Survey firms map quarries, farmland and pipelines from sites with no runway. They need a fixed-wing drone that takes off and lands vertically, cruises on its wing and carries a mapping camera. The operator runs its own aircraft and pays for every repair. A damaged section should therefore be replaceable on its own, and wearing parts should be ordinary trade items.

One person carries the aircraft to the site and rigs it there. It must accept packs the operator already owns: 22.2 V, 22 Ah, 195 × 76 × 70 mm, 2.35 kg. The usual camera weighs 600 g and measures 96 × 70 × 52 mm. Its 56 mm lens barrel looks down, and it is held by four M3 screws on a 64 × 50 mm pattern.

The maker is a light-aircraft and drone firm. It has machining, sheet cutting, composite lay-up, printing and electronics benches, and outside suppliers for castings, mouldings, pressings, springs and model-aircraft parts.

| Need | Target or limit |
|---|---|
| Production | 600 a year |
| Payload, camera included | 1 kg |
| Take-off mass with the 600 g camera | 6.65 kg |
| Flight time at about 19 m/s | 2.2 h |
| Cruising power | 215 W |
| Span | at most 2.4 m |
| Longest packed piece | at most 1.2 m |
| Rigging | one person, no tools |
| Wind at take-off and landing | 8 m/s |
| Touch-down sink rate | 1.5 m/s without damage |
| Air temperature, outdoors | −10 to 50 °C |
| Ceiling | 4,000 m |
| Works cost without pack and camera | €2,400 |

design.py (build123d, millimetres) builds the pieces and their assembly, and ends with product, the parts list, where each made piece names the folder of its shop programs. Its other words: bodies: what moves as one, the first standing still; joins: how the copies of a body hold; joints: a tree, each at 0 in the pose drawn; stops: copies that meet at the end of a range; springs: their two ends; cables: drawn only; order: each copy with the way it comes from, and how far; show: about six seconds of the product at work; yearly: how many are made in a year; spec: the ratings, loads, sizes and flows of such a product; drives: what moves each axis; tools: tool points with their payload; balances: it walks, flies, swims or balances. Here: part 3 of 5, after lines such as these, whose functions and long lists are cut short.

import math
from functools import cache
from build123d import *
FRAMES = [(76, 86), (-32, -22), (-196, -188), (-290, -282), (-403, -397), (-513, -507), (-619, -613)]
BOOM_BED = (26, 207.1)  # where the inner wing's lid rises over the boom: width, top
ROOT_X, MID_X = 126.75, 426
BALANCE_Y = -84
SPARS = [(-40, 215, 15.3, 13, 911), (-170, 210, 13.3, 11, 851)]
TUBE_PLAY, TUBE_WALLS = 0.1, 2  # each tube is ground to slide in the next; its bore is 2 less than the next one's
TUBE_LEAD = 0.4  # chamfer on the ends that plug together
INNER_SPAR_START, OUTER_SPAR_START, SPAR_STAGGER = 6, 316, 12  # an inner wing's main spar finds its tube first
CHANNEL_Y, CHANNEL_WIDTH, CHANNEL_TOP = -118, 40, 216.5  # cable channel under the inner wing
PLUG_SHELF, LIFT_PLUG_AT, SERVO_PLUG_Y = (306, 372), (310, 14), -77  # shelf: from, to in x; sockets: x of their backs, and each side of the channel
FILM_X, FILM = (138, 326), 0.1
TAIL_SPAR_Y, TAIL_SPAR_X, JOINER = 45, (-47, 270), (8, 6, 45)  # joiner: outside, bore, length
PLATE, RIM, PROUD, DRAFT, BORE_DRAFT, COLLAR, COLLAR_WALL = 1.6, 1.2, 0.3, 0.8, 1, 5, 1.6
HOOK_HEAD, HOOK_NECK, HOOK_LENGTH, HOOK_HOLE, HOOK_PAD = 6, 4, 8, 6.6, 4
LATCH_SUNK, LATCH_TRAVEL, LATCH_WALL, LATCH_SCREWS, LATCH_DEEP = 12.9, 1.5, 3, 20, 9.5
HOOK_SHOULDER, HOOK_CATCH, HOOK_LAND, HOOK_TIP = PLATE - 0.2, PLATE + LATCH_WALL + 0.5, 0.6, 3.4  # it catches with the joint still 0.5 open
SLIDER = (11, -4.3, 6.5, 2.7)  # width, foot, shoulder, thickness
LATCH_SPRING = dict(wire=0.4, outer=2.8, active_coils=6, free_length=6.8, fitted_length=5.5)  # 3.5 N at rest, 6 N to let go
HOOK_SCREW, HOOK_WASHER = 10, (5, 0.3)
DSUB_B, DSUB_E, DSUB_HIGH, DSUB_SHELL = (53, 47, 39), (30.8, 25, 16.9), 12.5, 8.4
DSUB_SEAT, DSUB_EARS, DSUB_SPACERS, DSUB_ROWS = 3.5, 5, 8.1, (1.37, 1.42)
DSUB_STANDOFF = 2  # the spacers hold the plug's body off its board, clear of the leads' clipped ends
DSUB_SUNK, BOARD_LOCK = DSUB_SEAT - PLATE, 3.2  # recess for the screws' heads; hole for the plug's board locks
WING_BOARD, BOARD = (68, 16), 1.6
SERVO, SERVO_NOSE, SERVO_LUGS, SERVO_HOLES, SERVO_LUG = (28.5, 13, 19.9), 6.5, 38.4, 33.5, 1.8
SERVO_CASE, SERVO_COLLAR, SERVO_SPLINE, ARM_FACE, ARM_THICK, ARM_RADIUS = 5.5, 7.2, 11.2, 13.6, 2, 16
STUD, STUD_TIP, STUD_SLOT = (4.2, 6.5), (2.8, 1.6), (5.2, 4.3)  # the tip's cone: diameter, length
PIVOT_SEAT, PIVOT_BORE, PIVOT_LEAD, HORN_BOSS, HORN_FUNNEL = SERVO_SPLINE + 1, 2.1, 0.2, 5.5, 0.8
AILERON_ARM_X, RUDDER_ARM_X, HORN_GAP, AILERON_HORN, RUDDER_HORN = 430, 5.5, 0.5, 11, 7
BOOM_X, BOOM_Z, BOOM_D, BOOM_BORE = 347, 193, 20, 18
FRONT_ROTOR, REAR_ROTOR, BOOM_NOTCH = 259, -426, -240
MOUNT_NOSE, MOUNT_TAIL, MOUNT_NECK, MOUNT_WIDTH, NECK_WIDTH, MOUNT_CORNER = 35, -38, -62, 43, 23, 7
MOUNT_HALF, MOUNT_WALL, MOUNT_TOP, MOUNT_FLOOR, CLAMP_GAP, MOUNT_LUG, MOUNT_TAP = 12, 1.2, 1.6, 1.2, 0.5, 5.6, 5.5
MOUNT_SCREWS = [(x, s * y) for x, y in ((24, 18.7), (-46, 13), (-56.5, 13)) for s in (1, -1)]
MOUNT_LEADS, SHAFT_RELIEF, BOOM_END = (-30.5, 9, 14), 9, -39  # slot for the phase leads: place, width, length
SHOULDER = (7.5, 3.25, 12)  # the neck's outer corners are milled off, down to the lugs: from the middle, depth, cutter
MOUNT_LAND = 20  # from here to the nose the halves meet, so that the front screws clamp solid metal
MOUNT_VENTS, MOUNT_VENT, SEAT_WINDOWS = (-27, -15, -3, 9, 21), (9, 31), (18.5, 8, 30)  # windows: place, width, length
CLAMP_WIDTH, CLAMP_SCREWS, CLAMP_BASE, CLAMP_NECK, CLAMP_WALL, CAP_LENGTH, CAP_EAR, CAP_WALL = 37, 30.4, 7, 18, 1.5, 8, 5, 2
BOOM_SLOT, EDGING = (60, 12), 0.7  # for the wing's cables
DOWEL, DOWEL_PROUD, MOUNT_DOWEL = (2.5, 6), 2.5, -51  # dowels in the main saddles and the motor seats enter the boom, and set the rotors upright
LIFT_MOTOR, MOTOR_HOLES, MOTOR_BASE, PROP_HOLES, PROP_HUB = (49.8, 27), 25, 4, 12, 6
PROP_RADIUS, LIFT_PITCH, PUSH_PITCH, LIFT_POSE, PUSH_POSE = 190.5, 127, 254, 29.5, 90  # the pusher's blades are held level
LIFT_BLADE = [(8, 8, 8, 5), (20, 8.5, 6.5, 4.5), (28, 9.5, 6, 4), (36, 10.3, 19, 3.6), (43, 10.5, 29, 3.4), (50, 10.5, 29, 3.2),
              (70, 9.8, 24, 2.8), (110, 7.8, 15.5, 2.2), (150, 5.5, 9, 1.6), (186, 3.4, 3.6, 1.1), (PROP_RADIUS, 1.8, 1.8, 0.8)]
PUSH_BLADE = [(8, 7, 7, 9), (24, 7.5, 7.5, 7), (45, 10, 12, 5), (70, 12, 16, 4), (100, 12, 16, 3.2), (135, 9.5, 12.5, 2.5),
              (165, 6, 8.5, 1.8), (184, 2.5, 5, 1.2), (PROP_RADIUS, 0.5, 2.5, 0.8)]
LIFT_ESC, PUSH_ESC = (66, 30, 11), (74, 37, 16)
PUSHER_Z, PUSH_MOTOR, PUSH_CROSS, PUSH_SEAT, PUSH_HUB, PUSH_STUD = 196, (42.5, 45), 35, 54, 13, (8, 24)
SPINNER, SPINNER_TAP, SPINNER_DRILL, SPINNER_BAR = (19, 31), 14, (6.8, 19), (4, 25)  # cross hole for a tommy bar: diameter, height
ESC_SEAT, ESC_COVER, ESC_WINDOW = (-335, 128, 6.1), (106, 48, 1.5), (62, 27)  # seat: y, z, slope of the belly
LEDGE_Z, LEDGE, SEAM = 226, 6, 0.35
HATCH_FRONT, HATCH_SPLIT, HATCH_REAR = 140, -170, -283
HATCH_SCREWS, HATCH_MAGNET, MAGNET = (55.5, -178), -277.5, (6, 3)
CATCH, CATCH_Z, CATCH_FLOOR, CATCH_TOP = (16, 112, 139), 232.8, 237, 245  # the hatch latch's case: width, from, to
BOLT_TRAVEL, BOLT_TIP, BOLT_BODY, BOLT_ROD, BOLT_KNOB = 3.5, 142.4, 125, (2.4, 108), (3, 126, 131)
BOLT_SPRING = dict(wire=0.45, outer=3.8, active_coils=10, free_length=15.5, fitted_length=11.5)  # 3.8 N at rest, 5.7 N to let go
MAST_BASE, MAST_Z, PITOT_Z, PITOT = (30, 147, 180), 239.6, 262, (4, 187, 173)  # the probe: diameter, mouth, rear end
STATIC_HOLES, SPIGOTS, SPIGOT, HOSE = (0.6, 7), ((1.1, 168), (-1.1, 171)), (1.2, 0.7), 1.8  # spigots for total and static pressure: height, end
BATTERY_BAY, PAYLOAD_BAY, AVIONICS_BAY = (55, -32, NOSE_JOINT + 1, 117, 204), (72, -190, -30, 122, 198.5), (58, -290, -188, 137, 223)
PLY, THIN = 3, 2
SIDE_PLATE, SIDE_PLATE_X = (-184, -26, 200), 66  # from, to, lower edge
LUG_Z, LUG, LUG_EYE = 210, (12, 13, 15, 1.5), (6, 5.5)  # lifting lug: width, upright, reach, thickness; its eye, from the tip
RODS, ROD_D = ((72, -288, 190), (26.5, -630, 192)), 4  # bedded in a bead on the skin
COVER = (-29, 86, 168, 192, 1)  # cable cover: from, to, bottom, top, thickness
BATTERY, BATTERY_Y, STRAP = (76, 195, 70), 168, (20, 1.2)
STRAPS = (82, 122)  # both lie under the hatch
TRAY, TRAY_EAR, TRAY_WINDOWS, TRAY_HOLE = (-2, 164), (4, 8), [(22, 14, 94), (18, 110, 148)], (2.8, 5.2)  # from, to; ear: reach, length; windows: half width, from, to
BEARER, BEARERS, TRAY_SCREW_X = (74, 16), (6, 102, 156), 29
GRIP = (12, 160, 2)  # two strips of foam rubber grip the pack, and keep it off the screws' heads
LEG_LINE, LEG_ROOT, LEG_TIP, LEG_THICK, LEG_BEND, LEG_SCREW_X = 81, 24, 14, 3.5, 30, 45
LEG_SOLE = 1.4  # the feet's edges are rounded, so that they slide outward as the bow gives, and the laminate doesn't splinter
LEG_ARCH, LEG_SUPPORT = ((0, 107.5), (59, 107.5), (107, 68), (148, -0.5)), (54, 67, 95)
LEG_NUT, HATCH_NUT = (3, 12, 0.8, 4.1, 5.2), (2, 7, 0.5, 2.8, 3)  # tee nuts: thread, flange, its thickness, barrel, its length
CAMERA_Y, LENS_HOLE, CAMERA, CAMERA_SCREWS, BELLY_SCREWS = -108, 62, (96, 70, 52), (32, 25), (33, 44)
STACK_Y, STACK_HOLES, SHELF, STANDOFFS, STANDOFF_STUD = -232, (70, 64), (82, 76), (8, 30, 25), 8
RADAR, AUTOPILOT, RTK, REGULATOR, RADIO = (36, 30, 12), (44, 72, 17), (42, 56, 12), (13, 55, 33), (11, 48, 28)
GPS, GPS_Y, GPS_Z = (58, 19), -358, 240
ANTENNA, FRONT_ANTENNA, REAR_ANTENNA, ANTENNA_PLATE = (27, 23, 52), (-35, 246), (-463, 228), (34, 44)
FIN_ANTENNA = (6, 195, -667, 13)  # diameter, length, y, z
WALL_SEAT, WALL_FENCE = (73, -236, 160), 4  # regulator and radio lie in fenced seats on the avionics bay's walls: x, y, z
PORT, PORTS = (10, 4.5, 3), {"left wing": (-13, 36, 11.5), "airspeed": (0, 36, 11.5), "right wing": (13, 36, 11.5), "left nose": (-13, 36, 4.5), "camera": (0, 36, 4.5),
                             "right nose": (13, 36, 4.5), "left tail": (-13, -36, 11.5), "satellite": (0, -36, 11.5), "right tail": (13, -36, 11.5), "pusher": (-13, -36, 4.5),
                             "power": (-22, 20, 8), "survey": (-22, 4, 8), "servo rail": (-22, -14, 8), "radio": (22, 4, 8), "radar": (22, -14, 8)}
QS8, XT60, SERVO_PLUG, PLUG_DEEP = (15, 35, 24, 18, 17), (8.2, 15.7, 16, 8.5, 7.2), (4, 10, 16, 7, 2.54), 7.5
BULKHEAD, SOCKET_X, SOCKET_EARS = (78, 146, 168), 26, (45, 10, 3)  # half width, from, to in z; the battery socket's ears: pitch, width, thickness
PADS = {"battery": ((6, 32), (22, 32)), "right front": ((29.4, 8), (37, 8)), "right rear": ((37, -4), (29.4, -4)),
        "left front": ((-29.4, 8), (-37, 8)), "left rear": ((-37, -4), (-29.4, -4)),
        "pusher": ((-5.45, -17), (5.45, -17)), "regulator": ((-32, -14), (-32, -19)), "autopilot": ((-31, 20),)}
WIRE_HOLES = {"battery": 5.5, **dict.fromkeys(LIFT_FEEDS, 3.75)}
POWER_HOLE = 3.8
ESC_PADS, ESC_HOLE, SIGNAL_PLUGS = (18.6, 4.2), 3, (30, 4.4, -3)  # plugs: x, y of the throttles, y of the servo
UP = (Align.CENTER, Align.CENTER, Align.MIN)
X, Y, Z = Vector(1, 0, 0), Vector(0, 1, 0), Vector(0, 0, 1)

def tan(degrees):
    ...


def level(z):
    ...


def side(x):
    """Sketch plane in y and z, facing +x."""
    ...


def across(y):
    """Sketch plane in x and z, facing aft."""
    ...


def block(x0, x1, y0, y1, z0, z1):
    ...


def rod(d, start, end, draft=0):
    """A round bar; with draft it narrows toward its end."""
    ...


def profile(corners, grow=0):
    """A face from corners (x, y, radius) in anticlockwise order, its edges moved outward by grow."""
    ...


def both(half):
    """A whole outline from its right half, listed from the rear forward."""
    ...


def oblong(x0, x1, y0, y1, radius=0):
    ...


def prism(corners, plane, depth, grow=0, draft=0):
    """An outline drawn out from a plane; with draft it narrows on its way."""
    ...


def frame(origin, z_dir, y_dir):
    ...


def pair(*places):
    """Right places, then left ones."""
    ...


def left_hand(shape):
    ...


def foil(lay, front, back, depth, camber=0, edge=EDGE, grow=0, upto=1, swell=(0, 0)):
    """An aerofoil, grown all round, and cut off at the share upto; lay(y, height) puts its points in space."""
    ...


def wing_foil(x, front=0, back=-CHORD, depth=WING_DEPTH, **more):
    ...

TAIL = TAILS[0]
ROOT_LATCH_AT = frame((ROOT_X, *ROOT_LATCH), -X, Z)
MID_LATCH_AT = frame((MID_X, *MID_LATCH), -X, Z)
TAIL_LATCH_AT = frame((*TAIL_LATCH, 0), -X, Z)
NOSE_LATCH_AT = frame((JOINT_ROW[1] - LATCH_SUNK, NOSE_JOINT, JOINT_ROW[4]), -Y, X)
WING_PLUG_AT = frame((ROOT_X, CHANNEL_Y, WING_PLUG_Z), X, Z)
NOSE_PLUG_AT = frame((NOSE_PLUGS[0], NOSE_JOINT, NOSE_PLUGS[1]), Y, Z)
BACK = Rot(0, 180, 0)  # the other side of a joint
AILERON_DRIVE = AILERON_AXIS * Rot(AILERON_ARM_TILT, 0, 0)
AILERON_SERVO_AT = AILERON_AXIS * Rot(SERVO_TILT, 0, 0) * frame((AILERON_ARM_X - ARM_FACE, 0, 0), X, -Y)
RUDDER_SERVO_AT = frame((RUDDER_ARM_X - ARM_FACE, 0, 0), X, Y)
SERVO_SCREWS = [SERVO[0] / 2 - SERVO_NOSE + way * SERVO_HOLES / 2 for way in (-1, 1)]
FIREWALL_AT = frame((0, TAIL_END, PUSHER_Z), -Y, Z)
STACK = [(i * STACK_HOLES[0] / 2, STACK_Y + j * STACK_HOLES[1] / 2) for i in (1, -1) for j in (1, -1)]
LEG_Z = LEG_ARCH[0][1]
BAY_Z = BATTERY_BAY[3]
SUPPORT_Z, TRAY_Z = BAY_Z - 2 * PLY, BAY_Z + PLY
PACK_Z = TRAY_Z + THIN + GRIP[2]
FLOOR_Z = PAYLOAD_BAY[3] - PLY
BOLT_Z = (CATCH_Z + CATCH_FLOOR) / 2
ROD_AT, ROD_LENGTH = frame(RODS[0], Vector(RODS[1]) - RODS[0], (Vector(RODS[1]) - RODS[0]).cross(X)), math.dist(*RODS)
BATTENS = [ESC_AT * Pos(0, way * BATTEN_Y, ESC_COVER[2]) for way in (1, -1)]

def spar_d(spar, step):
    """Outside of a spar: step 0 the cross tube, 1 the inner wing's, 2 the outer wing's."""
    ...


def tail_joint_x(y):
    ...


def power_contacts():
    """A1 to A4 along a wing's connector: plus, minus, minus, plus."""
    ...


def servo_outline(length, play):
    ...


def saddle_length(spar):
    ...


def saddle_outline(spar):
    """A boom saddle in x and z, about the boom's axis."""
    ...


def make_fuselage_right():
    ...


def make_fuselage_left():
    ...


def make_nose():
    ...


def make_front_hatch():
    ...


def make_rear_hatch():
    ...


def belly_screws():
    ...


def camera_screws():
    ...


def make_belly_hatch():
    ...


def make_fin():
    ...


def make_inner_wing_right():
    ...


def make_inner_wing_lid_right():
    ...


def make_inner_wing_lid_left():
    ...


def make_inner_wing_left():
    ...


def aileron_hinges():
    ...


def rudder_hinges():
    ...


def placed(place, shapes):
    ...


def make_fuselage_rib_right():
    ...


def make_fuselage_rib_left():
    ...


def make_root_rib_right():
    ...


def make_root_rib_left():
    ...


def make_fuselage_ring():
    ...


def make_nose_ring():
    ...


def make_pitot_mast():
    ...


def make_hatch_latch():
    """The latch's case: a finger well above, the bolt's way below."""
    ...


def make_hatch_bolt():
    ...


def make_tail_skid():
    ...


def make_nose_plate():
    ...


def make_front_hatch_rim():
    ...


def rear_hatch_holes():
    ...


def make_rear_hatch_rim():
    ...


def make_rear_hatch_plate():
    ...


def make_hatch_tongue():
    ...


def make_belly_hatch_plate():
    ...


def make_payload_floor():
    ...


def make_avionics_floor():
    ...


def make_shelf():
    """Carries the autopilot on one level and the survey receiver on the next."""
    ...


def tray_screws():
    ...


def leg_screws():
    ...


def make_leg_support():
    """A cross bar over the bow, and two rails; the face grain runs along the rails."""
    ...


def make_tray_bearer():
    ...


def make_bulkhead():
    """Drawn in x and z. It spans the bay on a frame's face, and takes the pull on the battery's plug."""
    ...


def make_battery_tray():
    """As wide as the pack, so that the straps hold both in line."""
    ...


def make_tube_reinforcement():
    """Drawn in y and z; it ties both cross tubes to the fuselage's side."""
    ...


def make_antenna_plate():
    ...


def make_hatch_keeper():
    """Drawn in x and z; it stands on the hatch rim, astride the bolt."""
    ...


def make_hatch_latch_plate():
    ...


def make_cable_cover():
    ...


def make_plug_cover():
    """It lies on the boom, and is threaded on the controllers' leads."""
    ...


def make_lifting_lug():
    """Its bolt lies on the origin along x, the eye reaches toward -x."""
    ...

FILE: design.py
def mount_outline():
    """A motor mount about the motor's axis; the boom comes in from -x."""
    half, neck, corner, lug = MOUNT_WIDTH / 2, NECK_WIDTH / 2, MOUNT_CORNER, MOUNT_LUG / 2
    lugs = [c for x, y in MOUNT_SCREWS[:1:-2] for c in ((x - lug, -neck, 2.1), (x - lug, y - lug, 2.2), (x + lug, y - lug, 2.2), (x + lug, -neck, 2.1))]
    right = [(MOUNT_NECK, -neck, 0.5), *lugs, (MOUNT_TAIL - 2, -neck, 2.1), (MOUNT_TAIL + corner, -half, 4), (MOUNT_NOSE - corner, -half, 4), (MOUNT_NOSE, corner - half, 4)]
    return profile([*right, *((x, -y, r) for x, y, r in right[::-1])])


def mount_pocket():
    half, corner = MOUNT_WIDTH / 2 - MOUNT_WALL, MOUNT_CORNER
    nose, tail = MOUNT_NOSE - MOUNT_WALL, MOUNT_TAIL + MOUNT_WALL
    boss, flank = MOUNT_SCREWS[0][0] - 3.2, MOUNT_SCREWS[0][1] - 3
    right = [(tail, corner - half, 3.2), (tail + corner, -half, 3.2), (boss, -half, 2.1), (boss, -flank, 1.5), (nose, -flank, 3.2)]
    return profile([*right, *((x, -y, r) for x, y, r in right[::-1])])


def shoulder_paths():
    """From before the neck to its inner lug, on each side."""
    inner, _, cutter = SHOULDER
    return [((MOUNT_NECK - cutter, way * (inner + cutter / 2)), (MOUNT_SCREWS[2][0], way * (inner + cutter / 2))) for way in (1, -1)]


def mount_shell(floor):
    """Half a mount, its split face on z = 0; the two halves stand apart by the clamping gap, and meet at the nose."""
    high = MOUNT_HALF - CLAMP_GAP / 2
    with BuildPart() as shell:
        extrude(level(-high) * mount_outline(), amount=MOUNT_HALF)
        extrude(level(floor - high) * mount_pocket(), amount=MOUNT_HALF, mode=Mode.SUBTRACT)
        add(block(MOUNT_NECK, MOUNT_LAND, -MOUNT_WIDTH, MOUNT_WIDTH, 0, CLAMP_GAP), mode=Mode.SUBTRACT)
        add(rod(BOOM_D, (MOUNT_NECK - 1, 0, CLAMP_GAP / 2), (MOUNT_TAIL + MOUNT_WALL + 0.5, 0, CLAMP_GAP / 2)), mode=Mode.SUBTRACT)
        with BuildSketch(level(-high)):
            for start, end in shoulder_paths():
                SlotCenterPoint(start, end, SHOULDER[2])
        extrude(amount=SHOULDER[1], mode=Mode.SUBTRACT)
    return shell.part


def motor_holes():
    return [(i * MOTOR_HOLES / 2 / math.sqrt(2), j * MOTOR_HOLES / 2 / math.sqrt(2)) for i in (1, -1) for j in (1, -1)]


def slots(places, width, length):
    with BuildSketch() as sketch:
        with Locations(*[(x, 0) for x in places]):
            SlotOverall(length, width, rotation=90)
    return sketch.sketch


def seat_windows():
    return slots((-SEAT_WINDOWS[0], SEAT_WINDOWS[0]), *SEAT_WINDOWS[1:]) + slots(MOUNT_LEADS[:1], *MOUNT_LEADS[1:])


def tray_vents():
    return slots(MOUNT_VENTS, *MOUNT_VENT)


def make_motor_seat():
    with BuildPart() as seat:
        add(mount_shell(MOUNT_TOP))
        extrude(seat_windows(), amount=-MOUNT_HALF, mode=Mode.SUBTRACT)
        with Locations(*motor_holes()):  # four M3 on a 25 circle
            Hole(1.7)
        Hole(SHAFT_RELIEF / 2)
        with Locations((MOUNT_DOWEL, 0)):  # reamed
            Hole(DOWEL[0] / 2)
        with Locations(*MOUNT_SCREWS[:2]):  # M2.5
            Hole(2.5 / 2, MOUNT_TAP)
            Hole(2.05 / 2, MOUNT_TAP + 2)
        with Locations(*MOUNT_SCREWS[2:]):  # M2.5, through the lugs
            Hole(2.5 / 2)
    return seat.part


def make_controller_tray():
    with BuildPart() as tray:
        add(mount_shell(MOUNT_FLOOR))
        extrude(tray_vents(), amount=-MOUNT_HALF, mode=Mode.SUBTRACT)
        with Locations(*MOUNT_SCREWS):
            Hole(1.4)
    return tray.part


def saddle(spar):
    """Bonded on a spar, it carries the boom. The boom's axis is z, and y is up."""
    length, high = saddle_length(spar), spar[1] - BOOM_Z
    with BuildPart() as part:
        with BuildSketch():
            add(profile(saddle_outline(spar)))
            Circle(BOOM_D / 2, mode=Mode.SUBTRACT)
        extrude(amount=length / 2, both=True)
        add(rod(spar[3], (-CLAMP_WIDTH, high, 0), (CLAMP_WIDTH, high, 0)), mode=Mode.SUBTRACT)
        add([rod(spar[3] + 2 * TUBE_LEAD, (way * CLAMP_NECK / 2, high, 0), (way * (CLAMP_NECK / 2 - 1), high, 0), 45) for way in (1, -1)], mode=Mode.SUBTRACT)
        if spar is SPARS[0]:
            add(rod(DOWEL[0], (0, 0, 0), (0, high, 0)), mode=Mode.SUBTRACT)  # reamed
        add([rod(3, (x, 0, 0), (x, CLAMP_BASE + 1, 0)) for x in (-CLAMP_SCREWS / 2, CLAMP_SCREWS / 2)], mode=Mode.SUBTRACT)  # M3
    return part.part


def make_main_saddle():
    return saddle(SPARS[0])


def make_rear_saddle():
    return saddle(SPARS[1])


def make_boom_clamp():
    split_y, ear = -CLAMP_GAP / 2, -CLAMP_GAP / 2 - CAP_EAR
    with BuildPart() as clamp:
        with BuildSketch() as outline:
            Circle(BOOM_D / 2 + CAP_WALL)
            add(profile(oblong(-CLAMP_WIDTH / 2, CLAMP_WIDTH / 2, ear, split_y)))
            add(profile(oblong(-CLAMP_WIDTH, CLAMP_WIDTH, split_y, BOOM_D)), mode=Mode.SUBTRACT)
            fillet([v for v in outline.vertices() if abs(v.Y - ear) < 0.01 and abs(v.X) < BOOM_D / 2 + 2], 1.6)
            Circle(BOOM_D / 2, mode=Mode.SUBTRACT)
        extrude(amount=CAP_LENGTH / 2, both=True)
        add([rod(3.4, (x, 0, 0), (x, ear, 0)) for x in (-CLAMP_SCREWS / 2, CLAMP_SCREWS / 2)], mode=Mode.SUBTRACT)
    return clamp.part


def turned(points):
    """A solid of revolution about z through points (radius, z)."""
    with BuildPart() as part:
        with BuildSketch(Plane.XZ):
            add(profile(points))
        revolve(axis=Axis.Z)
    return part.part


def make_latch_hook():
    """Tapped M2 right through; its cone pushes the slider aside."""
    head, neck = HOOK_HEAD / 2, HOOK_NECK / 2
    return turned([(1, 0), (head, 0), (head, HOOK_SHOULDER), (neck, HOOK_SHOULDER), (neck, HOOK_CATCH), (head, HOOK_CATCH), (head, HOOK_CATCH + HOOK_LAND),
                   (HOOK_TIP / 2, HOOK_LENGTH), (1, HOOK_LENGTH)])


def make_drive_stud():
    """Tapped M2 right through."""
    (d, length), (tip, cone) = STUD, STUD_TIP
    return turned([(1, 0), (d / 2, 0), (d / 2, length - cone), (tip / 2, length), (1, length)])


def make_pivot_sleeve():
    """The arm's screw clamps it on the servo's shaft; the screw's head leads it into the horn."""
    d, length = STUD
    return turned([(PIVOT_BORE / 2, 0), (d / 2, 0), (d / 2, length - PIVOT_LEAD), (d / 2 - PIVOT_LEAD, length), (PIVOT_BORE / 2, length)])


def spinner_flank():
    """Two arcs in radius and height, from the short cylinder at the seat to the tip."""
    d, length = SPINNER
    flank = Edge.make_tangent_arc((d / 2, 4), (0, 1), (4.5, length - 5))
    return [flank, Edge.make_tangent_arc(flank @ 1, flank % 1, (1.5, length))]


def make_spinner():
    """The pusher's nut, tapped M8."""
    d, length = SPINNER
    flank, (core, deep) = spinner_flank(), SPINNER_DRILL
    with BuildPart() as spinner:
        with BuildSketch(Plane.XZ):
            with BuildLine():
                Polyline(flank[1] @ 1, (0, length), (0, 0), (d / 2, 0), flank[0] @ 0)
                add(flank)
            make_face()
        revolve(axis=Axis.Z)
        add(turned([(0, 0), (PUSH_STUD[0] / 2, 0), (PUSH_STUD[0] / 2, SPINNER_TAP), (core / 2, SPINNER_TAP), (core / 2, deep - core / 2 * tan(31)), (0, deep)]), mode=Mode.SUBTRACT)
        add(rod(SPINNER_BAR[0], (0, -d, SPINNER_BAR[1]), (0, d, SPINNER_BAR[1])), mode=Mode.SUBTRACT)
    return spinner.part


def coil(sizes):
    return turned(oblong(sizes["outer"] / 2 - sizes["wire"], sizes["outer"] / 2, 0, sizes["fitted_length"]))


def make_latch_spring():
    return coil(LATCH_SPRING)


def make_bolt_spring():
    return coil(BOLT_SPRING)


# ======================================================================== Circuit boards
def make_distribution_board():
    with BuildPart() as board:
        with BuildSketch():
            RectangleRounded(*SHELF, 3)
            with GridLocations(*STACK_HOLES, 2, 2):
                Circle(1.6, mode=Mode.SUBTRACT)
            for name, d in WIRE_HOLES.items():
                with Locations(*PADS[name]):
                    Circle(d / 2, mode=Mode.SUBTRACT)
        extrude(amount=BOARD)
    return board.part


def make_terminal_board():
    with BuildPart() as board:
        with BuildSketch():
            RectangleRounded(*WING_BOARD, 2)
            with GridLocations(DSUB_B[1], 0, 2, 1):
                Circle(BOARD_LOCK / 2, mode=Mode.SUBTRACT)
            with Locations(*[(x, 0) for x in power_contacts()]):
                Circle(POWER_HOLE / 2, mode=Mode.SUBTRACT)
            with GridLocations(2 * ESC_PADS[0], 2 * ESC_PADS[1], 2, 2):
                Circle(ESC_HOLE / 2, mode=Mode.SUBTRACT)
        extrude(amount=BOARD)
    return board.part


# ======================================================================== Bought: tubes, drives, avionics
def tube(d, bore, length, outside=(), inside=()):
    """outside and inside: the ends (0 or 1) that have a lead-in there."""
    with BuildPart() as part:
        with BuildSketch():
            Circle(d / 2)
            Circle(bore / 2, mode=Mode.SUBTRACT)
        extrude(amount=length)
        if outside or inside:
            ends = [rims.sort_by(SortBy.RADIUS) for rims in part.edges().filter_by(GeomType.CIRCLE).group_by(Axis.Z)]
            chamfer([ends[end][1] for end in outside] + [ends[end][0] for end in inside], TUBE_LEAD)
    return part.part


def spar_span(spar, step):
    return [(-ROOT_X, ROOT_X), (INNER_SPAR_START + SPAR_STAGGER * SPARS.index(spar), MID_X), (OUTER_SPAR_START, spar[4])][step]


def spar_tube(spar, step):
    start, end = spar_span(spar, step)
    return tube(spar_d(spar, step), spar[3] - TUBE_WALLS * step, end - start, outside=[0], inside=[(0, 1), (1,), ()][step])


def leg_plan():
    """The bow's width over x: parallel under its support, then tapering to the feet."""
    taper, foot = LEG_SUPPORT[0], LEG_ARCH[-1][0] + LEG_THICK
    return both([(taper, -LEG_ROOT / 2), (foot, -LEG_TIP / 2), (foot, LEG_TIP / 2), (taper, LEG_ROOT / 2)])


def make_leg_bow():
    """Carbon landing gear as sold for model aircraft. 62 MPa for each g: the laminate's 800 MPa bear 13 g, a sink of 1.8 m/s, and it takes no set."""
    with BuildPart() as bow:
        with BuildSketch(Plane.XZ):
            with BuildLine():
                FilletPolyline(*((-x, z) for x, z in LEG_ARCH[:0:-1]), *LEG_ARCH[1:], radius=LEG_BEND)
                offset(amount=LEG_THICK, side=Side.LEFT)
            make_face()
        extrude(amount=LEG_ROOT, both=True)
        add(prism(leg_plan(), level(-1), LEG_Z + 10), mode=Mode.INTERSECT)
        fillet([edge for edge in bow.edges() if edge.center().Z < LEG_THICK and edge.length < 2 * LEG_THICK], 3)
        fillet([edge for edge in bow.edges() if edge.center().Z < LEG_THICK and abs(edge.center().Y) < 1], LEG_SOLE)
        with Locations(*[(x, 0, LEG_Z + LEG_THICK) for x, _ in leg_screws()]):
            Hole(1.7)
    return bow.part


def make_boom():
    """Along y, with a slot at the top where the wing's cables enter, and three holes for dowels."""
    with BuildPart() as boom:
        with BuildSketch(across(FRONT_ROTOR + BOOM_END)):
            Circle(BOOM_D / 2)
            Circle(BOOM_BORE / 2, mode=Mode.SUBTRACT)
        extrude(amount=FRONT_ROTOR - REAR_ROTOR + 2 * BOOM_END)
        with BuildSketch():
            with Locations((0, CHANNEL_Y)):
                SlotOverall(*BOOM_SLOT, rotation=90)
            with Locations((0, FRONT_ROTOR + MOUNT_DOWEL), (0, SPARS[0][0]), (0, REAR_ROTOR - MOUNT_DOWEL)):
                Circle(DOWEL[0] / 2 + 0.05)
        extrude(amount=BOOM_D, mode=Mode.SUBTRACT)
    return boom.part


def make_slot_edging():
    """Keeps the cables off the carbon's cut edge."""
    with BuildPart() as edging:
        with BuildSketch(level(1)):
            SlotOverall(*BOOM_SLOT, rotation=90)
            offset(amount=-EDGING, mode=Mode.SUBTRACT)
        extrude(amount=BOOM_D)
        add(Rot(90, 0, 0) * Pos(0, 0, -BOOM_SLOT[0]) * tube(BOOM_D, BOOM_BORE - 2 * EDGING, 2 * BOOM_SLOT[0]), mode=Mode.INTERSECT)
    return edging.part


def make_wing_film():
    start, end = FILM_X
    with BuildPart() as film:
        extrude(Face(wing_foil(start, grow=FILM), [wing_foil(start, grow=0.01)]), amount=end - start, dir=X)
    return film.part


def stator(d, bore, low, high):
    """Twelve laminated teeth on a ring, each with its coil."""
    with BuildPart() as part:
        with BuildSketch(level(low)):
            Circle(d / 2)
            with PolarLocations(d / 2, 12, 15):
                Rectangle(d - bore - 6, 1.6, mode=Mode.SUBTRACT)
        extrude(amount=high - low)
        with BuildSketch(level(low - 2.5)):
            with PolarLocations((d + bore) / 4 + 1.5, 12):
                RectangleRounded((d - bore) / 2 - 7, 4.6, 1.5)
        extrude(amount=high - low + 5)
        with Locations((0, 0, high)):
            Hole(bore / 2)
    return part.part


def magnet_ring(d, stator_d, low, high):
    """Fourteen magnets inside a steel ring."""
    with BuildPart() as ring:
        with BuildSketch(level(low)):
            Circle(d / 2 - 1)
            Circle(stator_d / 2 + 0.3, mode=Mode.SUBTRACT)
            with PolarLocations(stator_d / 2, 14):
                Rectangle(d - stator_d - 2.6, 2, mode=Mode.SUBTRACT)
        extrude(amount=high - low)
    return ring.part


LIFT_STATOR, LIFT_BEARING, LIFT_BEARINGS = (43, 13, 9, 18), (4, 9, 4), (2, 17)  # inside the motors
PUSH_STATOR, PUSH_BEARING, PUSH_BEARINGS = (35, 14, 13, 33), (5, 11, 5), (4.5, 32)
PUSH_SENSOR = 2  # a disc in the foot of the bearing tube; it reads a magnet let into the shaft's end


def bearing_tube(outside, bearing, seats):
    _, d, wide = bearing
    low, high = seats
    return turned([(d / 2, 0), (outside / 2, 0), (outside / 2, high + wide), (d / 2, high + wide), (d / 2, high), (d / 2 - 0.8, high), (d / 2 - 0.8, low + wide), (d / 2, low + wide)])


def rotor_shaft(bearing, seats, top):
    """With a collar under the lower bearing and a shoulder over the upper one."""
    r, wide = bearing[0] / 2 - 0.02, bearing[2]
    low, high = seats[0] - 0.05, seats[1] + wide + 0.05
    return turned([(0, low - 1.2), (r + 1, low - 1.2), (r + 1, low), (r, low), (r, high), (r + 1, high), (r + 1, top), (0, top)])


def make_lift_motor_base():
    with BuildPart() as base:
        with BuildSketch():
            Circle(LIFT_MOTOR[0] / 2 - 2)
            Circle(LIFT_BEARING[1] / 2, mode=Mode.SUBTRACT)
            with PolarLocations(16, 4):
                SlotOverall(13, 7, rotation=90, mode=Mode.SUBTRACT)
            with Locations(*motor_holes()):
                Circle(1.5, mode=Mode.SUBTRACT)
        extrude(amount=MOTOR_BASE + 1)
        add(bearing_tube(LIFT_STATOR[1], LIFT_BEARING, LIFT_BEARINGS))
    return base.part


def make_lift_motor_bell():
    d, high = LIFT_MOTOR
    with BuildPart() as bell:
        add(turned([(d / 2 - 1.2, 5.6), (d / 2, 5.6), (d / 2, high - 4), (d / 2 - 3, high - 1.5), (10, high - 1), (9.5, high), (0, high),
                    (0, high - 5), (9, high - 5), (11, high - 3), (d / 2 - 3.5, high - 3.3), (d / 2 - 1.2, high - 5)]))
        add([magnet_ring(d, LIFT_STATOR[0], *LIFT_STATOR[2:]), rotor_shaft(LIFT_BEARING, LIFT_BEARINGS, high - 1)])
        add(rod(LIFT_BEARING[0], (0, 0, high), (0, 0, high + 4)))  # the propeller's pilot
        with Locations((0, PROP_HOLES / 2, high), (0, -PROP_HOLES / 2, high)):
            Hole(1.5, 6)
    return bell.part


def make_pusher_motor_base():
    """With the cross mount that comes on it."""
    with BuildPart() as base:
        with BuildSketch():
            for angle in (45, -45):
                SlotCenterToCenter(PUSH_CROSS * math.sqrt(2), 8, rotation=angle)
            Circle(10)
            with GridLocations(PUSH_CROSS, PUSH_CROSS, 2, 2):
                Circle(1.6, mode=Mode.SUBTRACT)
        extrude(amount=2.5)
        with BuildSketch(level(2.5)):
            Circle(PUSH_MOTOR[0] / 2)
            with PolarLocations(18, 5, -90):  # vents; the phase leads enter by the lowest
                RectangleRounded(13, 14, 2, mode=Mode.SUBTRACT)
        extrude(amount=4.5)
        with BuildSketch(level(7)):
            Circle(PUSH_MOTOR[0] / 2)
        extrude(amount=2)
        with Locations((0, 0, 9)):
            Hole(PUSH_BEARING[1] / 2)
        add(bearing_tube(PUSH_STATOR[1], PUSH_BEARING, PUSH_BEARINGS))
    return base.part


def make_pusher_motor_bell():
    d, high = PUSH_MOTOR
    stud, length = PUSH_STUD
    with BuildPart() as bell:
        add(turned([(d / 2 - 1.2, 9.8), (d / 2, 9.8), (d / 2, high, 2.5), (10, high), (11.5, PUSH_SEAT), (stud / 2, PUSH_SEAT),
                    (stud / 2, PUSH_SEAT + length - 0.8), (stud / 2 - 0.8, PUSH_SEAT + length), (0, PUSH_SEAT + length), (0, high - 2), (d / 2 - 1.2, high - 2)]))
        add([magnet_ring(d, PUSH_STATOR[0], *PUSH_STATOR[2:]), rotor_shaft(PUSH_BEARING, PUSH_BEARINGS, high - 1)])
        with BuildSketch(*(Plane.YZ.rotated((0, 0, 60 * k + 90 - PUSH_POSE)).offset(d / 2) for k in range(6))):  # cooling windows
            with Locations((0, high - 5)):
                SlotOverall(17, 5)
        extrude(amount=-6, mode=Mode.SUBTRACT)
    return bell.part


def propeller(rows, pitch, hub, high):
    """Two blades along y; it turns clockwise as seen from +z, and blows toward -z."""
    def section(r, ahead, behind, thick):
        slope = min(pitch / (2 * math.pi * r), 0.75 * pitch / PUSH_PITCH + 0.04) * min((r - 8) / 30, 1)
        return foil(lambda x, h: (x, r, high / 2 + x * slope + h), ahead, -behind, thick, 0.2 * min((r - 8) / 30, 1), 0.4)

    blade = Solid.make_loft([section(*row) for row in rows], True)
    with BuildPart() as part:
        Cylinder(hub / 2, high, align=UP)
        add([blade, Rot(0, 0, 180) * blade])
    return part.part


@cache
def make_lift_propeller_cw():
    with BuildPart() as prop:
        add(propeller(LIFT_BLADE, LIFT_PITCH, 24, PROP_HUB))
        with Locations((0, 0, PROP_HUB)):
            Hole(LIFT_BEARING[0] / 2 + 0.03)
            with GridLocations(0, PROP_HOLES, 1, 2):
                Hole(1.6)
    return prop.part


def make_lift_propeller_ccw():
    return left_hand(make_lift_propeller_cw())


def make_pusher_propeller():
    """Its z points forward, the way it pushes."""
    with BuildPart() as prop:
        add(propeller(PUSH_BLADE, PUSH_PITCH, 23, PUSH_HUB))
        with Locations((0, 0, PUSH_HUB)):
            Hole(PUSH_STUD[0] / 2 + 0.03)
    return prop.part


def make_servo_case():
    with BuildPart() as housing:
        extrude(profile(servo_outline(SERVO[0], 0)), amount=SERVO_CASE)
        extrude(profile(servo_outline(SERVO[0], 0)), amount=-SERVO[2])
        extrude(profile(servo_outline(SERVO_LUGS, 0)), amount=SERVO_LUG)
        with BuildSketch(level(SERVO_CASE)):
            Circle(5.8)
            with Locations((0, 6)):
                Circle(3)
        extrude(amount=SERVO_COLLAR - SERVO_CASE)
        with Locations((0, 0, SERVO_COLLAR)):
            Hole(2.55, 4)
        with Locations(*[(0, y, SERVO_LUG) for y in SERVO_SCREWS]):
            Hole(1.2)
    return housing.part


def make_servo_output():
    return turned([(0, SERVO_COLLAR - 3.9), (2.5, SERVO_COLLAR - 3.9), (2.5, SERVO_SPLINE), (1, SERVO_SPLINE), (1, SERVO_SPLINE - 5), (0, SERVO_SPLINE - 5)])

def make_servo_arm():
    with BuildPart() as arm:
        with BuildSketch(level(ARM_FACE)):
            with Locations((0, ARM_RADIUS / 2)):
                SlotCenterToCenter(ARM_RADIUS, 5.6, rotation=90)
        extrude(amount=-ARM_THICK)
        add(rod(7.6, (0, 0, SERVO_COLLAR + 0.4), (0, 0, ARM_FACE)))
        add(rod(4.98, (0, 0, SERVO_COLLAR), (0, 0, SERVO_SPLINE)), mode=Mode.SUBTRACT)  # splined
        with Locations((0, 0, ARM_FACE)):
            CounterBoreHole(1.1, 2.2, ARM_FACE - PIVOT_SEAT)
        with Locations((0, ARM_RADIUS, ARM_FACE)):
            Hole(1.05)
    return arm.part


def dsub(size, male, on_board=False):
    """A D-sub connector with M3 ears, its flange on z = 0 and its wires or its board toward +z."""
    length, pitch, shell = size
    face = lambda grow: profile(both([(shell / 2 - 1.2, -DSUB_SHELL / 2, 2), (shell / 2, DSUB_SHELL / 2, 2)]), grow)
    if size == DSUB_B:
        contacts = [(x, 0, 3.6) for x in power_contacts()] + [(k * DSUB_ROWS[0], DSUB_ROWS[1] * (-1) ** k, 1) for k in range(-2, 3)]
    else:
        contacts = [(k * DSUB_ROWS[0], DSUB_ROWS[1] * (-1) ** k, 1) for k in range(-4, 5)]
    back = DSUB_SPACERS - DSUB_STANDOFF * on_board
    with BuildPart() as part:
        with BuildSketch():
            RectangleRounded(length, DSUB_HIGH, 1)
        extrude(amount=1)
        extrude(face(0.8), amount=back)
        add([rod(5, (x, 0, 0), (x, 0, DSUB_SPACERS if on_board else DSUB_EARS)) for x in (-pitch / 2, pitch / 2)])
        if on_board:  # board locks and power pins
            add([rod(d - 0.2, (x, 0, back), (x, 0, DSUB_SPACERS + BOARD + 1))
                 for places, d in (((-pitch / 2, pitch / 2), BOARD_LOCK), (power_contacts(), POWER_HOLE)) for x in places])
        extrude(face(0.5 if male else -0.1), amount=-6)
        if male:
            extrude(face(0), amount=-6, mode=Mode.SUBTRACT)
        add([rod(d + 0.04 * (not male), (x, y, 0), (x, y, -5 if male else -6)) for x, y, d in contacts], mode=Mode.ADD if male else Mode.SUBTRACT)
        add([rod(3, (x, 0, 0), (x, 0, DSUB_EARS + on_board)) for x in (-pitch / 2, pitch / 2)], mode=Mode.SUBTRACT)
    return part.part


def case(sizes, radius, sockets=()):
    """A plain housing on z = 0, with sockets (x0, x1, y0, y1, z0, z1) let into it."""
    with BuildPart() as part:
        with BuildSketch():
            RectangleRounded(*sizes[:2], radius)
        extrude(amount=sizes[2])
        chamfer(part.edges().group_by(Axis.Z)[-1], min(radius / 2, 1.5))
        for socket in sockets:
            add(block(*socket), mode=Mode.SUBTRACT)
    return part.part


def make_lift_controller():
    return case(LIFT_ESC, 2.5, [(-26, 26, y - 0.7, y + 0.7, LIFT_ESC[2] - 1.2, LIFT_ESC[2]) for y in (-10, -6, 6, 10)])


def make_pusher_controller():
    with BuildPart() as esc:
        add(case((PUSH_ESC[1], PUSH_ESC[0], PUSH_ESC[2]), 2))
        with BuildSketch():  # fins, which stand in the airflow
            with GridLocations(3.4, 0, 7, 1):
                Rectangle(1.6, ESC_WINDOW[0] - 4)
        extrude(amount=-ESC_COVER[2] - 1)
    return esc.part


def port_way(name):
    """The way that a socket of the autopilot faces."""
    x, y, _ = PORTS[name]
    return X * math.copysign(1, x) if abs(x) == AUTOPILOT[0] / 2 else Y * math.copysign(1, y)


def make_autopilot():
    wide, high, deep = PORT
    with BuildPart() as unit:
        add(case(AUTOPILOT, 3))
        add([frame(place, port_way(name), Z) * block(-wide / 2, wide / 2, -high / 2, high / 2, -deep, 1) for name, place in PORTS.items()], mode=Mode.SUBTRACT)
    return unit.part


def make_battery():
    with BuildPart() as pack:
        Box(*BATTERY, align=UP)
        fillet(pack.edges().filter_by(Axis.Y), 3)
    return pack.part


def make_grip_strip():
    with BuildPart() as strip:
        Box(*GRIP, align=UP)
    return strip.part


def make_battery_strap():
    """Round the pack and the tray, between the tray's ears."""
    loop = oblong(-BATTERY[0] / 2, BATTERY[0] / 2, TRAY_Z - PACK_Z, BATTERY[2], 3)
    loop[:2] = [(x, y, 0.3) for x, y, _ in loop[:2]]
    with BuildPart() as strap:
        with BuildSketch(Plane.XZ):
            add(profile(loop, STRAP[1]))
            add(profile(loop), mode=Mode.SUBTRACT)
        extrude(amount=STRAP[0] / 2, both=True)
    return strap.part


def socket_half(sizes):
    """Its wires leave at z = 0."""
    thick, wide, long = sizes[:3]
    return case((thick, wide, long), thick / 8, [(0.8 - thick / 2, thick / 2 - 0.8, 0.8 - wide / 2, wide / 2 - 0.8, long - PLUG_DEEP, long)])


def plug_half(sizes):
    """Drawn as it sits in its socket, 0.02 tight."""
    thick, wide, long, grip, _ = sizes
    with BuildPart() as plug:
        with Locations((0, 0, long)):
            add(case((thick - 0.4, wide, grip), thick / 8))
        add(block(0.79 - thick / 2, thick / 2 - 0.79, 0.79 - wide / 2, wide / 2 - 0.79, long - PLUG_DEEP + 0.5, long))
    return plug.part


def make_battery_socket():
    """With the two ears of its panel mount."""
    pitch, wide, thick = SOCKET_EARS
    with BuildPart() as socket:
        with BuildSketch(side(QS8[0] / 2)):
            with Locations((0, wide)):
                SlotCenterToCenter(pitch, wide)
                with GridLocations(pitch, 0, 2, 1):
                    Circle(1.6, mode=Mode.SUBTRACT)
            with Locations((0, wide)):
                Rectangle(QS8[1] - 4, 2 * wide, mode=Mode.SUBTRACT)
        extrude(amount=-thick)
        add(socket_half(QS8))
    return socket.part


def make_camera():
    with BuildPart() as camera:
        add(case(CAMERA, 6))
        add(turned([(0, -11), (22, -11), (24, -13), (28, -13), (28, 0), (0, 0)]))
        with Locations(*[(x, y - CAMERA_Y, 0) for x, y in camera_screws()]):
            Hole(1.5, 5)
    return camera.part


def make_receiver():
    d, high = GPS
    return turned([(0, 0), (d / 2, 0), (d / 2, high - 5, 2), (d / 2 - 4, high, 3), (0, high)])


def make_survey_antenna():
    foot, top, high = ANTENNA
    return turned([(0, -9), (3, -9), (3, 0), (foot / 2, 0), (foot / 2, 20, 2), (top / 2, 26, 2), (top / 2, high, 2.5), (0, high)])


def make_pitot_tube():
    """From its mouth rearward. The mouth leads to the upper spigot, the two side holes to the lower one."""
    (d, mouth, rear), (hole, station), (outside, bore) = PITOT, STATIC_HOLES, SPIGOT
    with BuildPart() as probe:
        add(turned([(0, 0), (d / 4, 0), (d / 2, 2.5, 2), (d / 2, mouth - rear), (0, mouth - rear)]))
        add([rod(outside, (0, y, mouth - rear), (0, y, mouth - end)) for y, end in SPIGOTS])
        add([rod(bore, (0, y, start), (0, y, mouth - end)) for (y, end), start in zip(SPIGOTS, (3, station - hole))], mode=Mode.SUBTRACT)
        add([rod(1.8, (0, 0, 0.8), (0, 0, 5)), rod(1, (0, 0, 0), (0, 0, 1)), rod(hole, (-d, SPIGOTS[1][0], station), (d, SPIGOTS[1][0], station))], mode=Mode.SUBTRACT)
    return probe.part


def tee_nut(d, flange, thick, barrel, length):
    """Its flange lies on z = 0, its barrel reaches toward -z."""
    # The prongs that bite into the wood are not drawn
    return turned([(d / 2, -length), (barrel / 2, -length), (barrel / 2, 0), (flange / 2, 0), (flange / 2, thick), (d / 2, thick)])


def standoff(length):
    with BuildPart() as part:
        with BuildSketch():
            RegularPolygon(2.75, 6, major_radius=False)
        extrude(amount=length)
        add(rod(3, (0, 0, 0), (0, 0, -STANDOFF_STUD)))
        with Locations((0, 0, length)):
            Hole(1.5, STANDOFF_STUD - 1)
    return part.part


def tapping_screw(d, length):
    head = 0.95 * d
    with BuildPart() as screw:
        add(turned([(0, -length), (0.1 * d, -length), (d / 2, 0.8 * d - length), (d / 2, 0), (head, 0), (head, 0.48 * d), (0.63 * d, 0.83 * d), (0, 0.83 * d)]))
        add(cross_recess(d, 0.83 * d), mode=Mode.SUBTRACT)
    return screw.part


def cross_recess(d, top):
    return [Rot(0, 0, angle) * block(-d / 2, d / 2, -d / 9, d / 9, top - 0.45 * d, top) for angle in (0, 90)]


def countersunk_screw(d, length):
    with BuildPart() as screw:
        add(turned([(0, -length), (0.05 * d, -length), (d / 2, 1.2 * d - length), (d / 2, -d / 2), (d, 0), (0, 0)]))
        add(cross_recess(d, 0), mode=Mode.SUBTRACT)
    return screw.part


def machine_screw(standard, d, length):
    head = {"ISO4762": [(0.9 * d, 0), (0.9 * d, 0.9 * d), (0.82 * d, d)], "ISO7380": [(0.95 * d, 0), (0.95 * d, 0.1 * d), (0.8 * d, 0.33 * d), (0.4 * d, 0.55 * d)],
            "ISO7045": [(d, 0), (d, 0.36 * d), (0.6 * d, 0.8 * d)]}[standard]
    top = head[-1][1]
    with BuildPart() as screw:
        add(turned([(0, -length), (0.38 * d, -length), (d / 2, 0.12 * d - length), (d / 2, 0), *head, (0, top)]))
        if standard == "ISO7045":
            add(cross_recess(d, top), mode=Mode.SUBTRACT)
        else:
            with BuildSketch(level(top)):
                RegularPolygon(d * (0.41 if standard == "ISO4762" else 0.33), 6, major_radius=False)
            extrude(amount=-0.55 * top, mode=Mode.SUBTRACT)
    return screw.part


def dowel(d, length):
    lead = d / 10
    return turned([(0, 0), (d / 2 - lead, 0), (d / 2, lead), (d / 2, length - lead), (d / 2 - lead, length), (0, length)])


def make_hook_screw():
    """An M2 pan screw whose washer is rolled on."""
    d, thick = HOOK_WASHER
    with BuildPart() as screw:
        Cylinder(d / 2, thick, align=UP)
        with Locations((0, 0, thick)):
            add(machine_screw("ISO7045", 2, HOOK_SCREW))
    return screw.part


def nut(d, flats, high):
    with BuildPart() as part:
        with BuildSketch():
            RegularPolygon(flats / 2, 6, major_radius=False)
            Circle(d / 2, mode=Mode.SUBTRACT)
        extrude(amount=high)
    return part.part


# ======================================================================== Places of the copies: right side first
HOME = Pos()
DOWN = Rot(180, 0, 0)
LATCHES = pair(ROOT_LATCH_AT, MID_LATCH_AT, TAIL * TAIL_LATCH_AT, NOSE_LATCH_AT)
SLIDER_Z = PLATE + LATCH_WALL / 2
SPRING_BED = SLIDER[1] - LATCH_SPRING["fitted_length"]
LATCH_SPRING_AT = [p * frame((0, SPRING_BED, SLIDER_Z), Y, Z) for p in LATCHES]
LATCH_SCREW_AT = [p * Pos(way * LATCH_SCREWS / 2, 0, PLATE + LATCH_WALL + THIN) for p in LATCHES for way in (1, -1)]
HOOK_SCREW_AT = [p * Pos(0, 0, -HOOK_PAD) * DOWN for p in LATCHES]
SERVOS = pair(AILERON_SERVO_AT, TAIL * RUDDER_SERVO_AT)
ARMS = pair(AILERON_DRIVE * frame((AILERON_ARM_X - ARM_FACE, 0, 0), X, -Y), TAIL * RUDDER_SERVO_AT * Rot(0, 0, 180))
SERVO_SCREW_AT = [p * Pos(0, y, SERVO_LUG) for p in SERVOS for y in SERVO_SCREWS]
ARM_SCREW_AT = [p * Pos(0, 0, PIVOT_SEAT + STUD[1]) for p in ARMS]
STUD_SCREW_AT = [p * Pos(0, ARM_RADIUS, ARM_FACE - ARM_THICK) * DOWN for p in ARMS]
# The middle hinge of each surface faces the other way, so that the surface cannot slide off the pins
HINGES = pair(*[p * Rot(0, 180 * (k % 3 == 1), 0) for k, p in enumerate(aileron_hinges() + placed(TAIL, rudder_hinges()))])
SEATED = Pos(0, 0, DSUB_SEAT)
WING_SOCKETS, WING_PLUGS = [[p * SEATED for p in pair(q)] for q in (WING_PLUG_AT * BACK, WING_PLUG_AT)]
NOSE_SOCKETS, NOSE_PLUGS_AT = [[p * SEATED for p in pair(q)] for q in (NOSE_PLUG_AT * BACK, NOSE_PLUG_AT)]
CONNECTOR_SCREW_AT = [p * Pos(way * size[1] / 2, 0, DSUB_SUNK - DSUB_SEAT) * DOWN
                      for size, places in ((DSUB_B, WING_SOCKETS + WING_PLUGS), (DSUB_E, NOSE_SOCKETS + NOSE_PLUGS_AT)) for p in places for way in (1, -1)]
ROTORS = [(x, y) for x in (BOOM_X, -BOOM_X) for y in (FRONT_ROTOR, REAR_ROTOR)]
CLOCKWISE = [x * y < 0 for x, y in ROTORS]
MOUNTS = [Pos(x, y, BOOM_Z) * Rot(0, 0, math.copysign(90, y)) for x, y in ROTORS]
MOTORS = [p * Pos(0, 0, MOUNT_HALF) for p in MOUNTS]
BELLS = [Pos(x, y, BOOM_Z + MOUNT_HALF) * Rot(0, 0, math.copysign(LIFT_POSE, x * y)) for x, y in ROTORS]
PROPS = [p * Pos(0, 0, LIFT_MOTOR[1]) for p in BELLS]
MOTOR_SCREW_AT = [p * Pos(x, y, -MOUNT_TOP) * DOWN for p in MOTORS for x, y in motor_holes()]
MOUNT_SCREW_AT = [p * Pos(x, y, SHOULDER[1] * (x < MOUNT_TAIL) - MOUNT_HALF) * DOWN for p in MOUNTS for x, y in MOUNT_SCREWS]
PROP_SCREW_AT = [p * Pos(0, way * PROP_HOLES / 2, PROP_HUB) for p in PROPS for way in (1, -1)]
LIFT_ESC_AT = [p * Pos((MOUNT_NOSE + MOUNT_TAIL) / 2, 0, MOUNT_FLOOR - MOUNT_HALF) for p in MOUNTS]
SADDLES = pair(*[frame((BOOM_X, spar[0], BOOM_Z), Y, Z) for spar in SPARS])
DOWEL_AT = [*(p * Pos(MOUNT_DOWEL, 0, MOUNT_HALF - DOWEL[1]) for p in MOUNTS), *(p * frame((0, BOOM_D / 2 - DOWEL_PROUD, 0), Y, Z) for p in SADDLES[0::2])]
CLAMP_SCREW_AT = [p * frame((way * CLAMP_SCREWS / 2, -CLAMP_GAP / 2 - CAP_EAR, 0), -Y, Z) for p in SADDLES for way in (1, -1)]
PUSH_BELL_AT = FIREWALL_AT * Rot(0, 0, PUSH_POSE)
PUSH_SCREW_AT = [FIREWALL_AT * Pos(i * PUSH_CROSS / 2, j * PUSH_CROSS / 2, 2.5) for i in (1, -1) for j in (1, -1)]
LUGS = [Pos(way * SIDE_PLATE_X, BALANCE_Y, LUG_Z) * Rot(0, 0, 90 - 90 * way) for way in (1, -1)]
LUG_SCREW_AT = [p * frame((-LUG[3], 0, 0), -X, Z) for p in LUGS]
AVIONICS_Z = AVIONICS_BAY[3] + THIN
PDB_Z = AVIONICS_Z + STANDOFFS[0]
SHELF_Z = PDB_Z + BOARD + STANDOFFS[1]
TOP_SHELF_Z = SHELF_Z + THIN + STANDOFFS[2]
ANTENNAS = [Pos(0, *FRONT_ANTENNA), Pos(0, *REAR_ANTENNA)]
BULKHEAD_Y = FRAMES[1][1] + PLY
MAIN_PLUG_AT = frame((SOCKET_X, BULKHEAD_Y + QS8[0] / 2, sum(BULKHEAD[1:]) / 2 - SOCKET_EARS[1]), Z, X)
SOCKET_SCREW_AT = [MAIN_PLUG_AT * frame((QS8[0] / 2 - SOCKET_EARS[2], way * SOCKET_EARS[0] / 2, SOCKET_EARS[1]), -X, Z) for way in (1, -1)]
LIFT_PLUGS = pair(*[frame((LIFT_PLUG_AT[0], CHANNEL_Y + end * LIFT_PLUG_AT[1], BOOM_BED[1] + XT60[0] / 2), X, Y) for end in (1, -1)])
SERVO_PLUGS = pair(frame((LIFT_PLUG_AT[0], SERVO_PLUG_Y, BOOM_BED[1] + SERVO_PLUG[0] / 2), X, Y))
SENSOR, SENSOR_Y = (18, 16, 9), HATCH_FRONT + 1
REGULATOR_AT, RADIO_AT = Pos(REGULATOR[0] / 2 - WALL_SEAT[0], *WALL_SEAT[1:]), Pos(WALL_SEAT[0] - RADIO[0] / 2, *WALL_SEAT[1:])


def spar_places(spar, step):
    places = pair(frame((spar_span(spar, step)[0], *spar[:2]), X, Z))
    return places if step else places[:1]


def copies(places, piece):
    return [place * piece for place in places]


def at_level(points, z, turn=HOME):
    return [Pos(x, y, z) * turn for x, y in points]


if __name__ == "__main__":
    small_tapper, large_tapper = tapping_screw(2.2, 6.5), tapping_screw(2.9, 9.5)
    m2_screw, short_button, long_button = machine_screw("ISO7045", 2, 8), machine_screw("ISO7380", 3, 6), machine_screw("ISO7380", 3, 10)
    m3_nut = nut(3, 5.5, 2.4)
    main, second = SPARS
    joiner_at = TAIL * frame((tail_joint_x(TAIL_SPAR_Y) - 0.5, TAIL_SPAR_Y, 0), -X, Z)
    cover_screws, cover_nuts = [p * Pos(0, 0, -ESC_COVER[2]) * DOWN for p in BATTENS], [p * Pos(0, 0, PLY) for p in BATTENS]
    cover_at = frame((BATTERY_BAY[0], sum(COVER[:2]) / 2, sum(COVER[2:4]) / 2), X, Z)

    assembly = Compound(children=[
        # Fuselage
        HOME * make_fuselage_right(),  # Fuselage right-1
        HOME * make_fuselage_left(),  # Fuselage left-1
        HOME * make_fin(),  # Ventral fin-1
        HOME * make_tail_skid(),  # Tail skid-1
        Pos(0, *FIN_ANTENNA[2:]) * turned(oblong(0, FIN_ANTENNA[0] / 2, 0, FIN_ANTENNA[1])),  # Rod antenna-1
        *copies(spar_places(main, 0), spar_tube(main, 0)),  # Main cross tube
        *copies(spar_places(second, 0), spar_tube(second, 0)),  # Rear cross tube
        *copies([Location(side(SIDE_PLATE_X)), Location(side(-SIDE_PLATE_X - PLY))], make_tube_reinforcement()),  # Tube reinforcement
        *copies(LUGS, make_lifting_lug()),  # Lifting lug
        *copies(LUG_SCREW_AT, long_button),  # Lug screw
        *copies([p * frame((PLY, 0, 0), X, Z) for p in LUGS], nut(3, 5.5, 4)),  # Lug nut
        *copies(pair(ROD_AT), tube(ROD_D, 2, ROD_LENGTH)),  # Fuselage rod
        *copies(pair(cover_at), make_cable_cover()),  # Cable cover
        Pos(0, LEG_LINE) * make_leg_bow(),  # Leg bow-1
        Pos(0, 0, SUPPORT_Z) * make_leg_support(),  # Leg support-1
        *copies(at_level(leg_screws(), BAY_Z), tee_nut(*LEG_NUT)),  # Leg nut
        *copies(at_level(leg_screws(), LEG_Z, DOWN), long_button),  # Leg screw
        # Battery and payload
        *copies([Pos(0, y, BAY_Z) for y in BEARERS], make_tray_bearer()),  # Tray bearer
        Pos(0, 0, TRAY_Z) * make_battery_tray(),  # Battery tray-1
        *copies(at_level(tray_screws(), TRAY_Z + THIN - 0.1), countersunk_screw(2.5, 10)),  # Tray screw
        *copies([Pos(way * TRAY_SCREW_X, sum(TRAY) / 2, TRAY_Z + THIN) for way in (1, -1)], make_grip_strip()),  # Grip strip
        Pos(0, BATTERY_Y, PACK_Z) * make_battery(),  # Battery-1
        *copies([Pos(0, y, PACK_Z) for y in STRAPS], make_battery_strap()),  # Battery strap
        Location(across(BULKHEAD_Y)) * make_bulkhead(),  # Bulkhead-1
        MAIN_PLUG_AT * make_battery_socket(),  # Battery socket-1
        *copies(SOCKET_SCREW_AT, machine_screw("ISO7380", 3, 12)),  # Socket screw
        *copies([p * Pos(0, 0, -SOCKET_EARS[2] - PLY) * DOWN for p in SOCKET_SCREW_AT], nut(3, 5.5, 4)),  # Socket nut
        MAIN_PLUG_AT * plug_half(QS8),  # Battery plug-1
        Pos(0, 0, FLOOR_Z) * make_payload_floor(),  # Payload floor-1
        Pos(0, CAMERA_Y, FLOOR_Z + PLY) * make_camera(),  # Mapping camera-1
        *copies(at_level(camera_screws(), FLOOR_Z, DOWN), short_button),  # Camera screw
        # Hatches
        HOME * make_belly_hatch(),  # Belly hatch-1
        Pos(0, 0, FLOOR_Z - THIN) * make_belly_hatch_plate(),  # Belly hatch plate-1
        *copies(at_level(belly_screws(), FLOOR_Z - THIN, DOWN) + at_level(rear_hatch_holes(), LEDGE_Z + PLY) + cover_screws, machine_screw("ISO7045", 2, 6)),  # Hatch screw
        *copies(at_level(belly_screws(), FLOOR_Z + PLY) + at_level(rear_hatch_holes(), LEDGE_Z - PLY, DOWN) + cover_nuts, tee_nut(*HATCH_NUT)),  # Hatch nut
        Pos(0, 0, LEDGE_Z - PLY) * make_front_hatch_rim(),  # Front hatch rim-1
        HOME * make_front_hatch(),  # Front hatch-1
        Pos(0, 0, LEDGE_Z - THIN) * make_hatch_tongue(),  # Hatch tongue-1
        HOME * make_hatch_latch(),  # Hatch latch-1
        HOME * make_hatch_bolt(),  # Hatch bolt-1
        frame((0, BOLT_BODY, BOLT_Z), -Y, Z) * make_bolt_spring(),  # Bolt spring-1
        Pos(0, 0, CATCH_Z - THIN) * make_hatch_latch_plate(),  # Hatch latch plate-1
        Location(across(HATCH_FRONT + SEAM + PLY)) * make_hatch_keeper(),  # Hatch keeper-1
        Pos(0, 0, LEDGE_Z - PLY) * make_rear_hatch_rim(),  # Rear hatch rim-1
        HOME * make_rear_hatch(),  # Rear hatch-1
        Pos(0, 0, LEDGE_Z) * make_rear_hatch_plate(),  # Rear hatch plate-1
        *copies([Pos(0, HATCH_MAGNET, z) for z in (LEDGE_Z - PLY, LEDGE_Z)], turned(oblong(0, MAGNET[0] / 2, 0, MAGNET[1]))),  # Hatch magnet
        # Avionics
        Pos(0, 0, AVIONICS_BAY[3]) * make_avionics_floor(),  # Avionics floor-1
        Pos(0, STACK_Y, AVIONICS_BAY[3]) * DOWN * case(RADAR, 2),  # Landing radar-1
        *copies(at_level(STACK, AVIONICS_Z), standoff(STANDOFFS[0])),  # Board standoff
        *copies(at_level(STACK, AVIONICS_BAY[3], DOWN), m3_nut),  # Standoff nut
        Pos(0, STACK_Y, PDB_Z) * make_distribution_board(),  # Distribution board-1
        *copies(at_level(STACK, PDB_Z + BOARD), standoff(STANDOFFS[1])),  # Lower standoff
        *copies(at_level(STACK, SHELF_Z + THIN), standoff(STANDOFFS[2])),  # Upper standoff
        *copies([Pos(0, STACK_Y, z) for z in (SHELF_Z, TOP_SHELF_Z)], make_shelf()),  # Shelf
        *copies(at_level(STACK, TOP_SHELF_Z + THIN), machine_screw("ISO7380", 3, 8)),  # Shelf screw
        Pos(0, STACK_Y, SHELF_Z + THIN) * make_autopilot(),  # Autopilot-1
        Pos(0, STACK_Y, TOP_SHELF_Z + THIN) * case(RTK, 2),  # Survey receiver-1
        REGULATOR_AT * case(REGULATOR, 2),  # Regulator-1
        RADIO_AT * case(RADIO, 2),  # Telemetry radio-1
        Pos(0, GPS_Y, GPS_Z) * make_receiver(),  # Satellite receiver-1
        *copies(ANTENNAS, make_survey_antenna()),  # Survey antenna
        *copies([p * Pos(0, 0, -THIN) for p in ANTENNAS], make_antenna_plate()),  # Antenna plate
        *copies([p * Pos(0, 0, -THIN) * DOWN for p in ANTENNAS], nut(6, 10, 3)),  # Antenna nut
        HOME * make_pitot_mast(),  # Pitot mast-1
        frame((0, PITOT[1], PITOT_Z), -Y, Z) * make_pitot_tube(),  # Pitot tube-1
        Pos(0, SENSOR_Y, LEDGE_Z - PLY) * DOWN * case(SENSOR, 1),  # Airspeed sensor-1
        # Nose
        HOME * make_fuselage_ring(),  # Fuselage ring-1
        HOME * make_nose_ring(),  # Nose ring-1
        HOME * make_nose(),  # Nose-1
        Pos(0, 0, PACK_Z - THIN) * make_nose_plate(),  # Nose plate-1
        *copies(NOSE_SOCKETS, dsub(DSUB_E, False)),  # Nose socket
        *copies(NOSE_PLUGS_AT, dsub(DSUB_E, True)),  # Nose plug
        # Wings
        HOME * make_fuselage_rib_right(),  # Fuselage rib right-1
        HOME * make_fuselage_rib_left(),  # Fuselage rib left-1
        HOME * make_root_rib_right(),  # Root rib right-1
        HOME * make_root_rib_left(),  # Root rib left-1
        *copies(WING_SOCKETS, dsub(DSUB_B, False)),  # Wing socket
        *copies(WING_PLUGS, dsub(DSUB_B, True, on_board=True)),  # Wing plug
        *copies(CONNECTOR_SCREW_AT, short_button),  # Connector screw
        *copies([p * Pos(0, 0, DSUB_SPACERS) for p in WING_PLUGS], make_terminal_board()),  # Terminal board
        HOME * make_inner_wing_right(),  # Inner wing right-1
        HOME * make_inner_wing_left(),  # Inner wing left-1
        HOME * make_inner_wing_lid_right(),  # Inner wing lid right-1
        HOME * make_inner_wing_lid_left(),  # Inner wing lid left-1
        *copies(LIFT_PLUGS, socket_half(XT60)),  # Lift socket
        *copies(LIFT_PLUGS, plug_half(XT60)),  # Lift plug
        *copies(SERVO_PLUGS, socket_half(SERVO_PLUG)),  # Aileron socket
        *copies(SERVO_PLUGS, plug_half(SERVO_PLUG)),  # Aileron plug
        *copies([Pos(way * BOOM_X, 0, BOOM_Z + BOOM_D / 2) for way in (1, -1)], make_plug_cover()),  # Plug cover
        *copies([HOME, Pos(-sum(FILM_X))], make_wing_film()),  # Wing film
        *copies(spar_places(main, 1), spar_tube(main, 1)),  # Inner main spar
        *copies(spar_places(second, 1), spar_tube(second, 1)),  # Inner rear spar
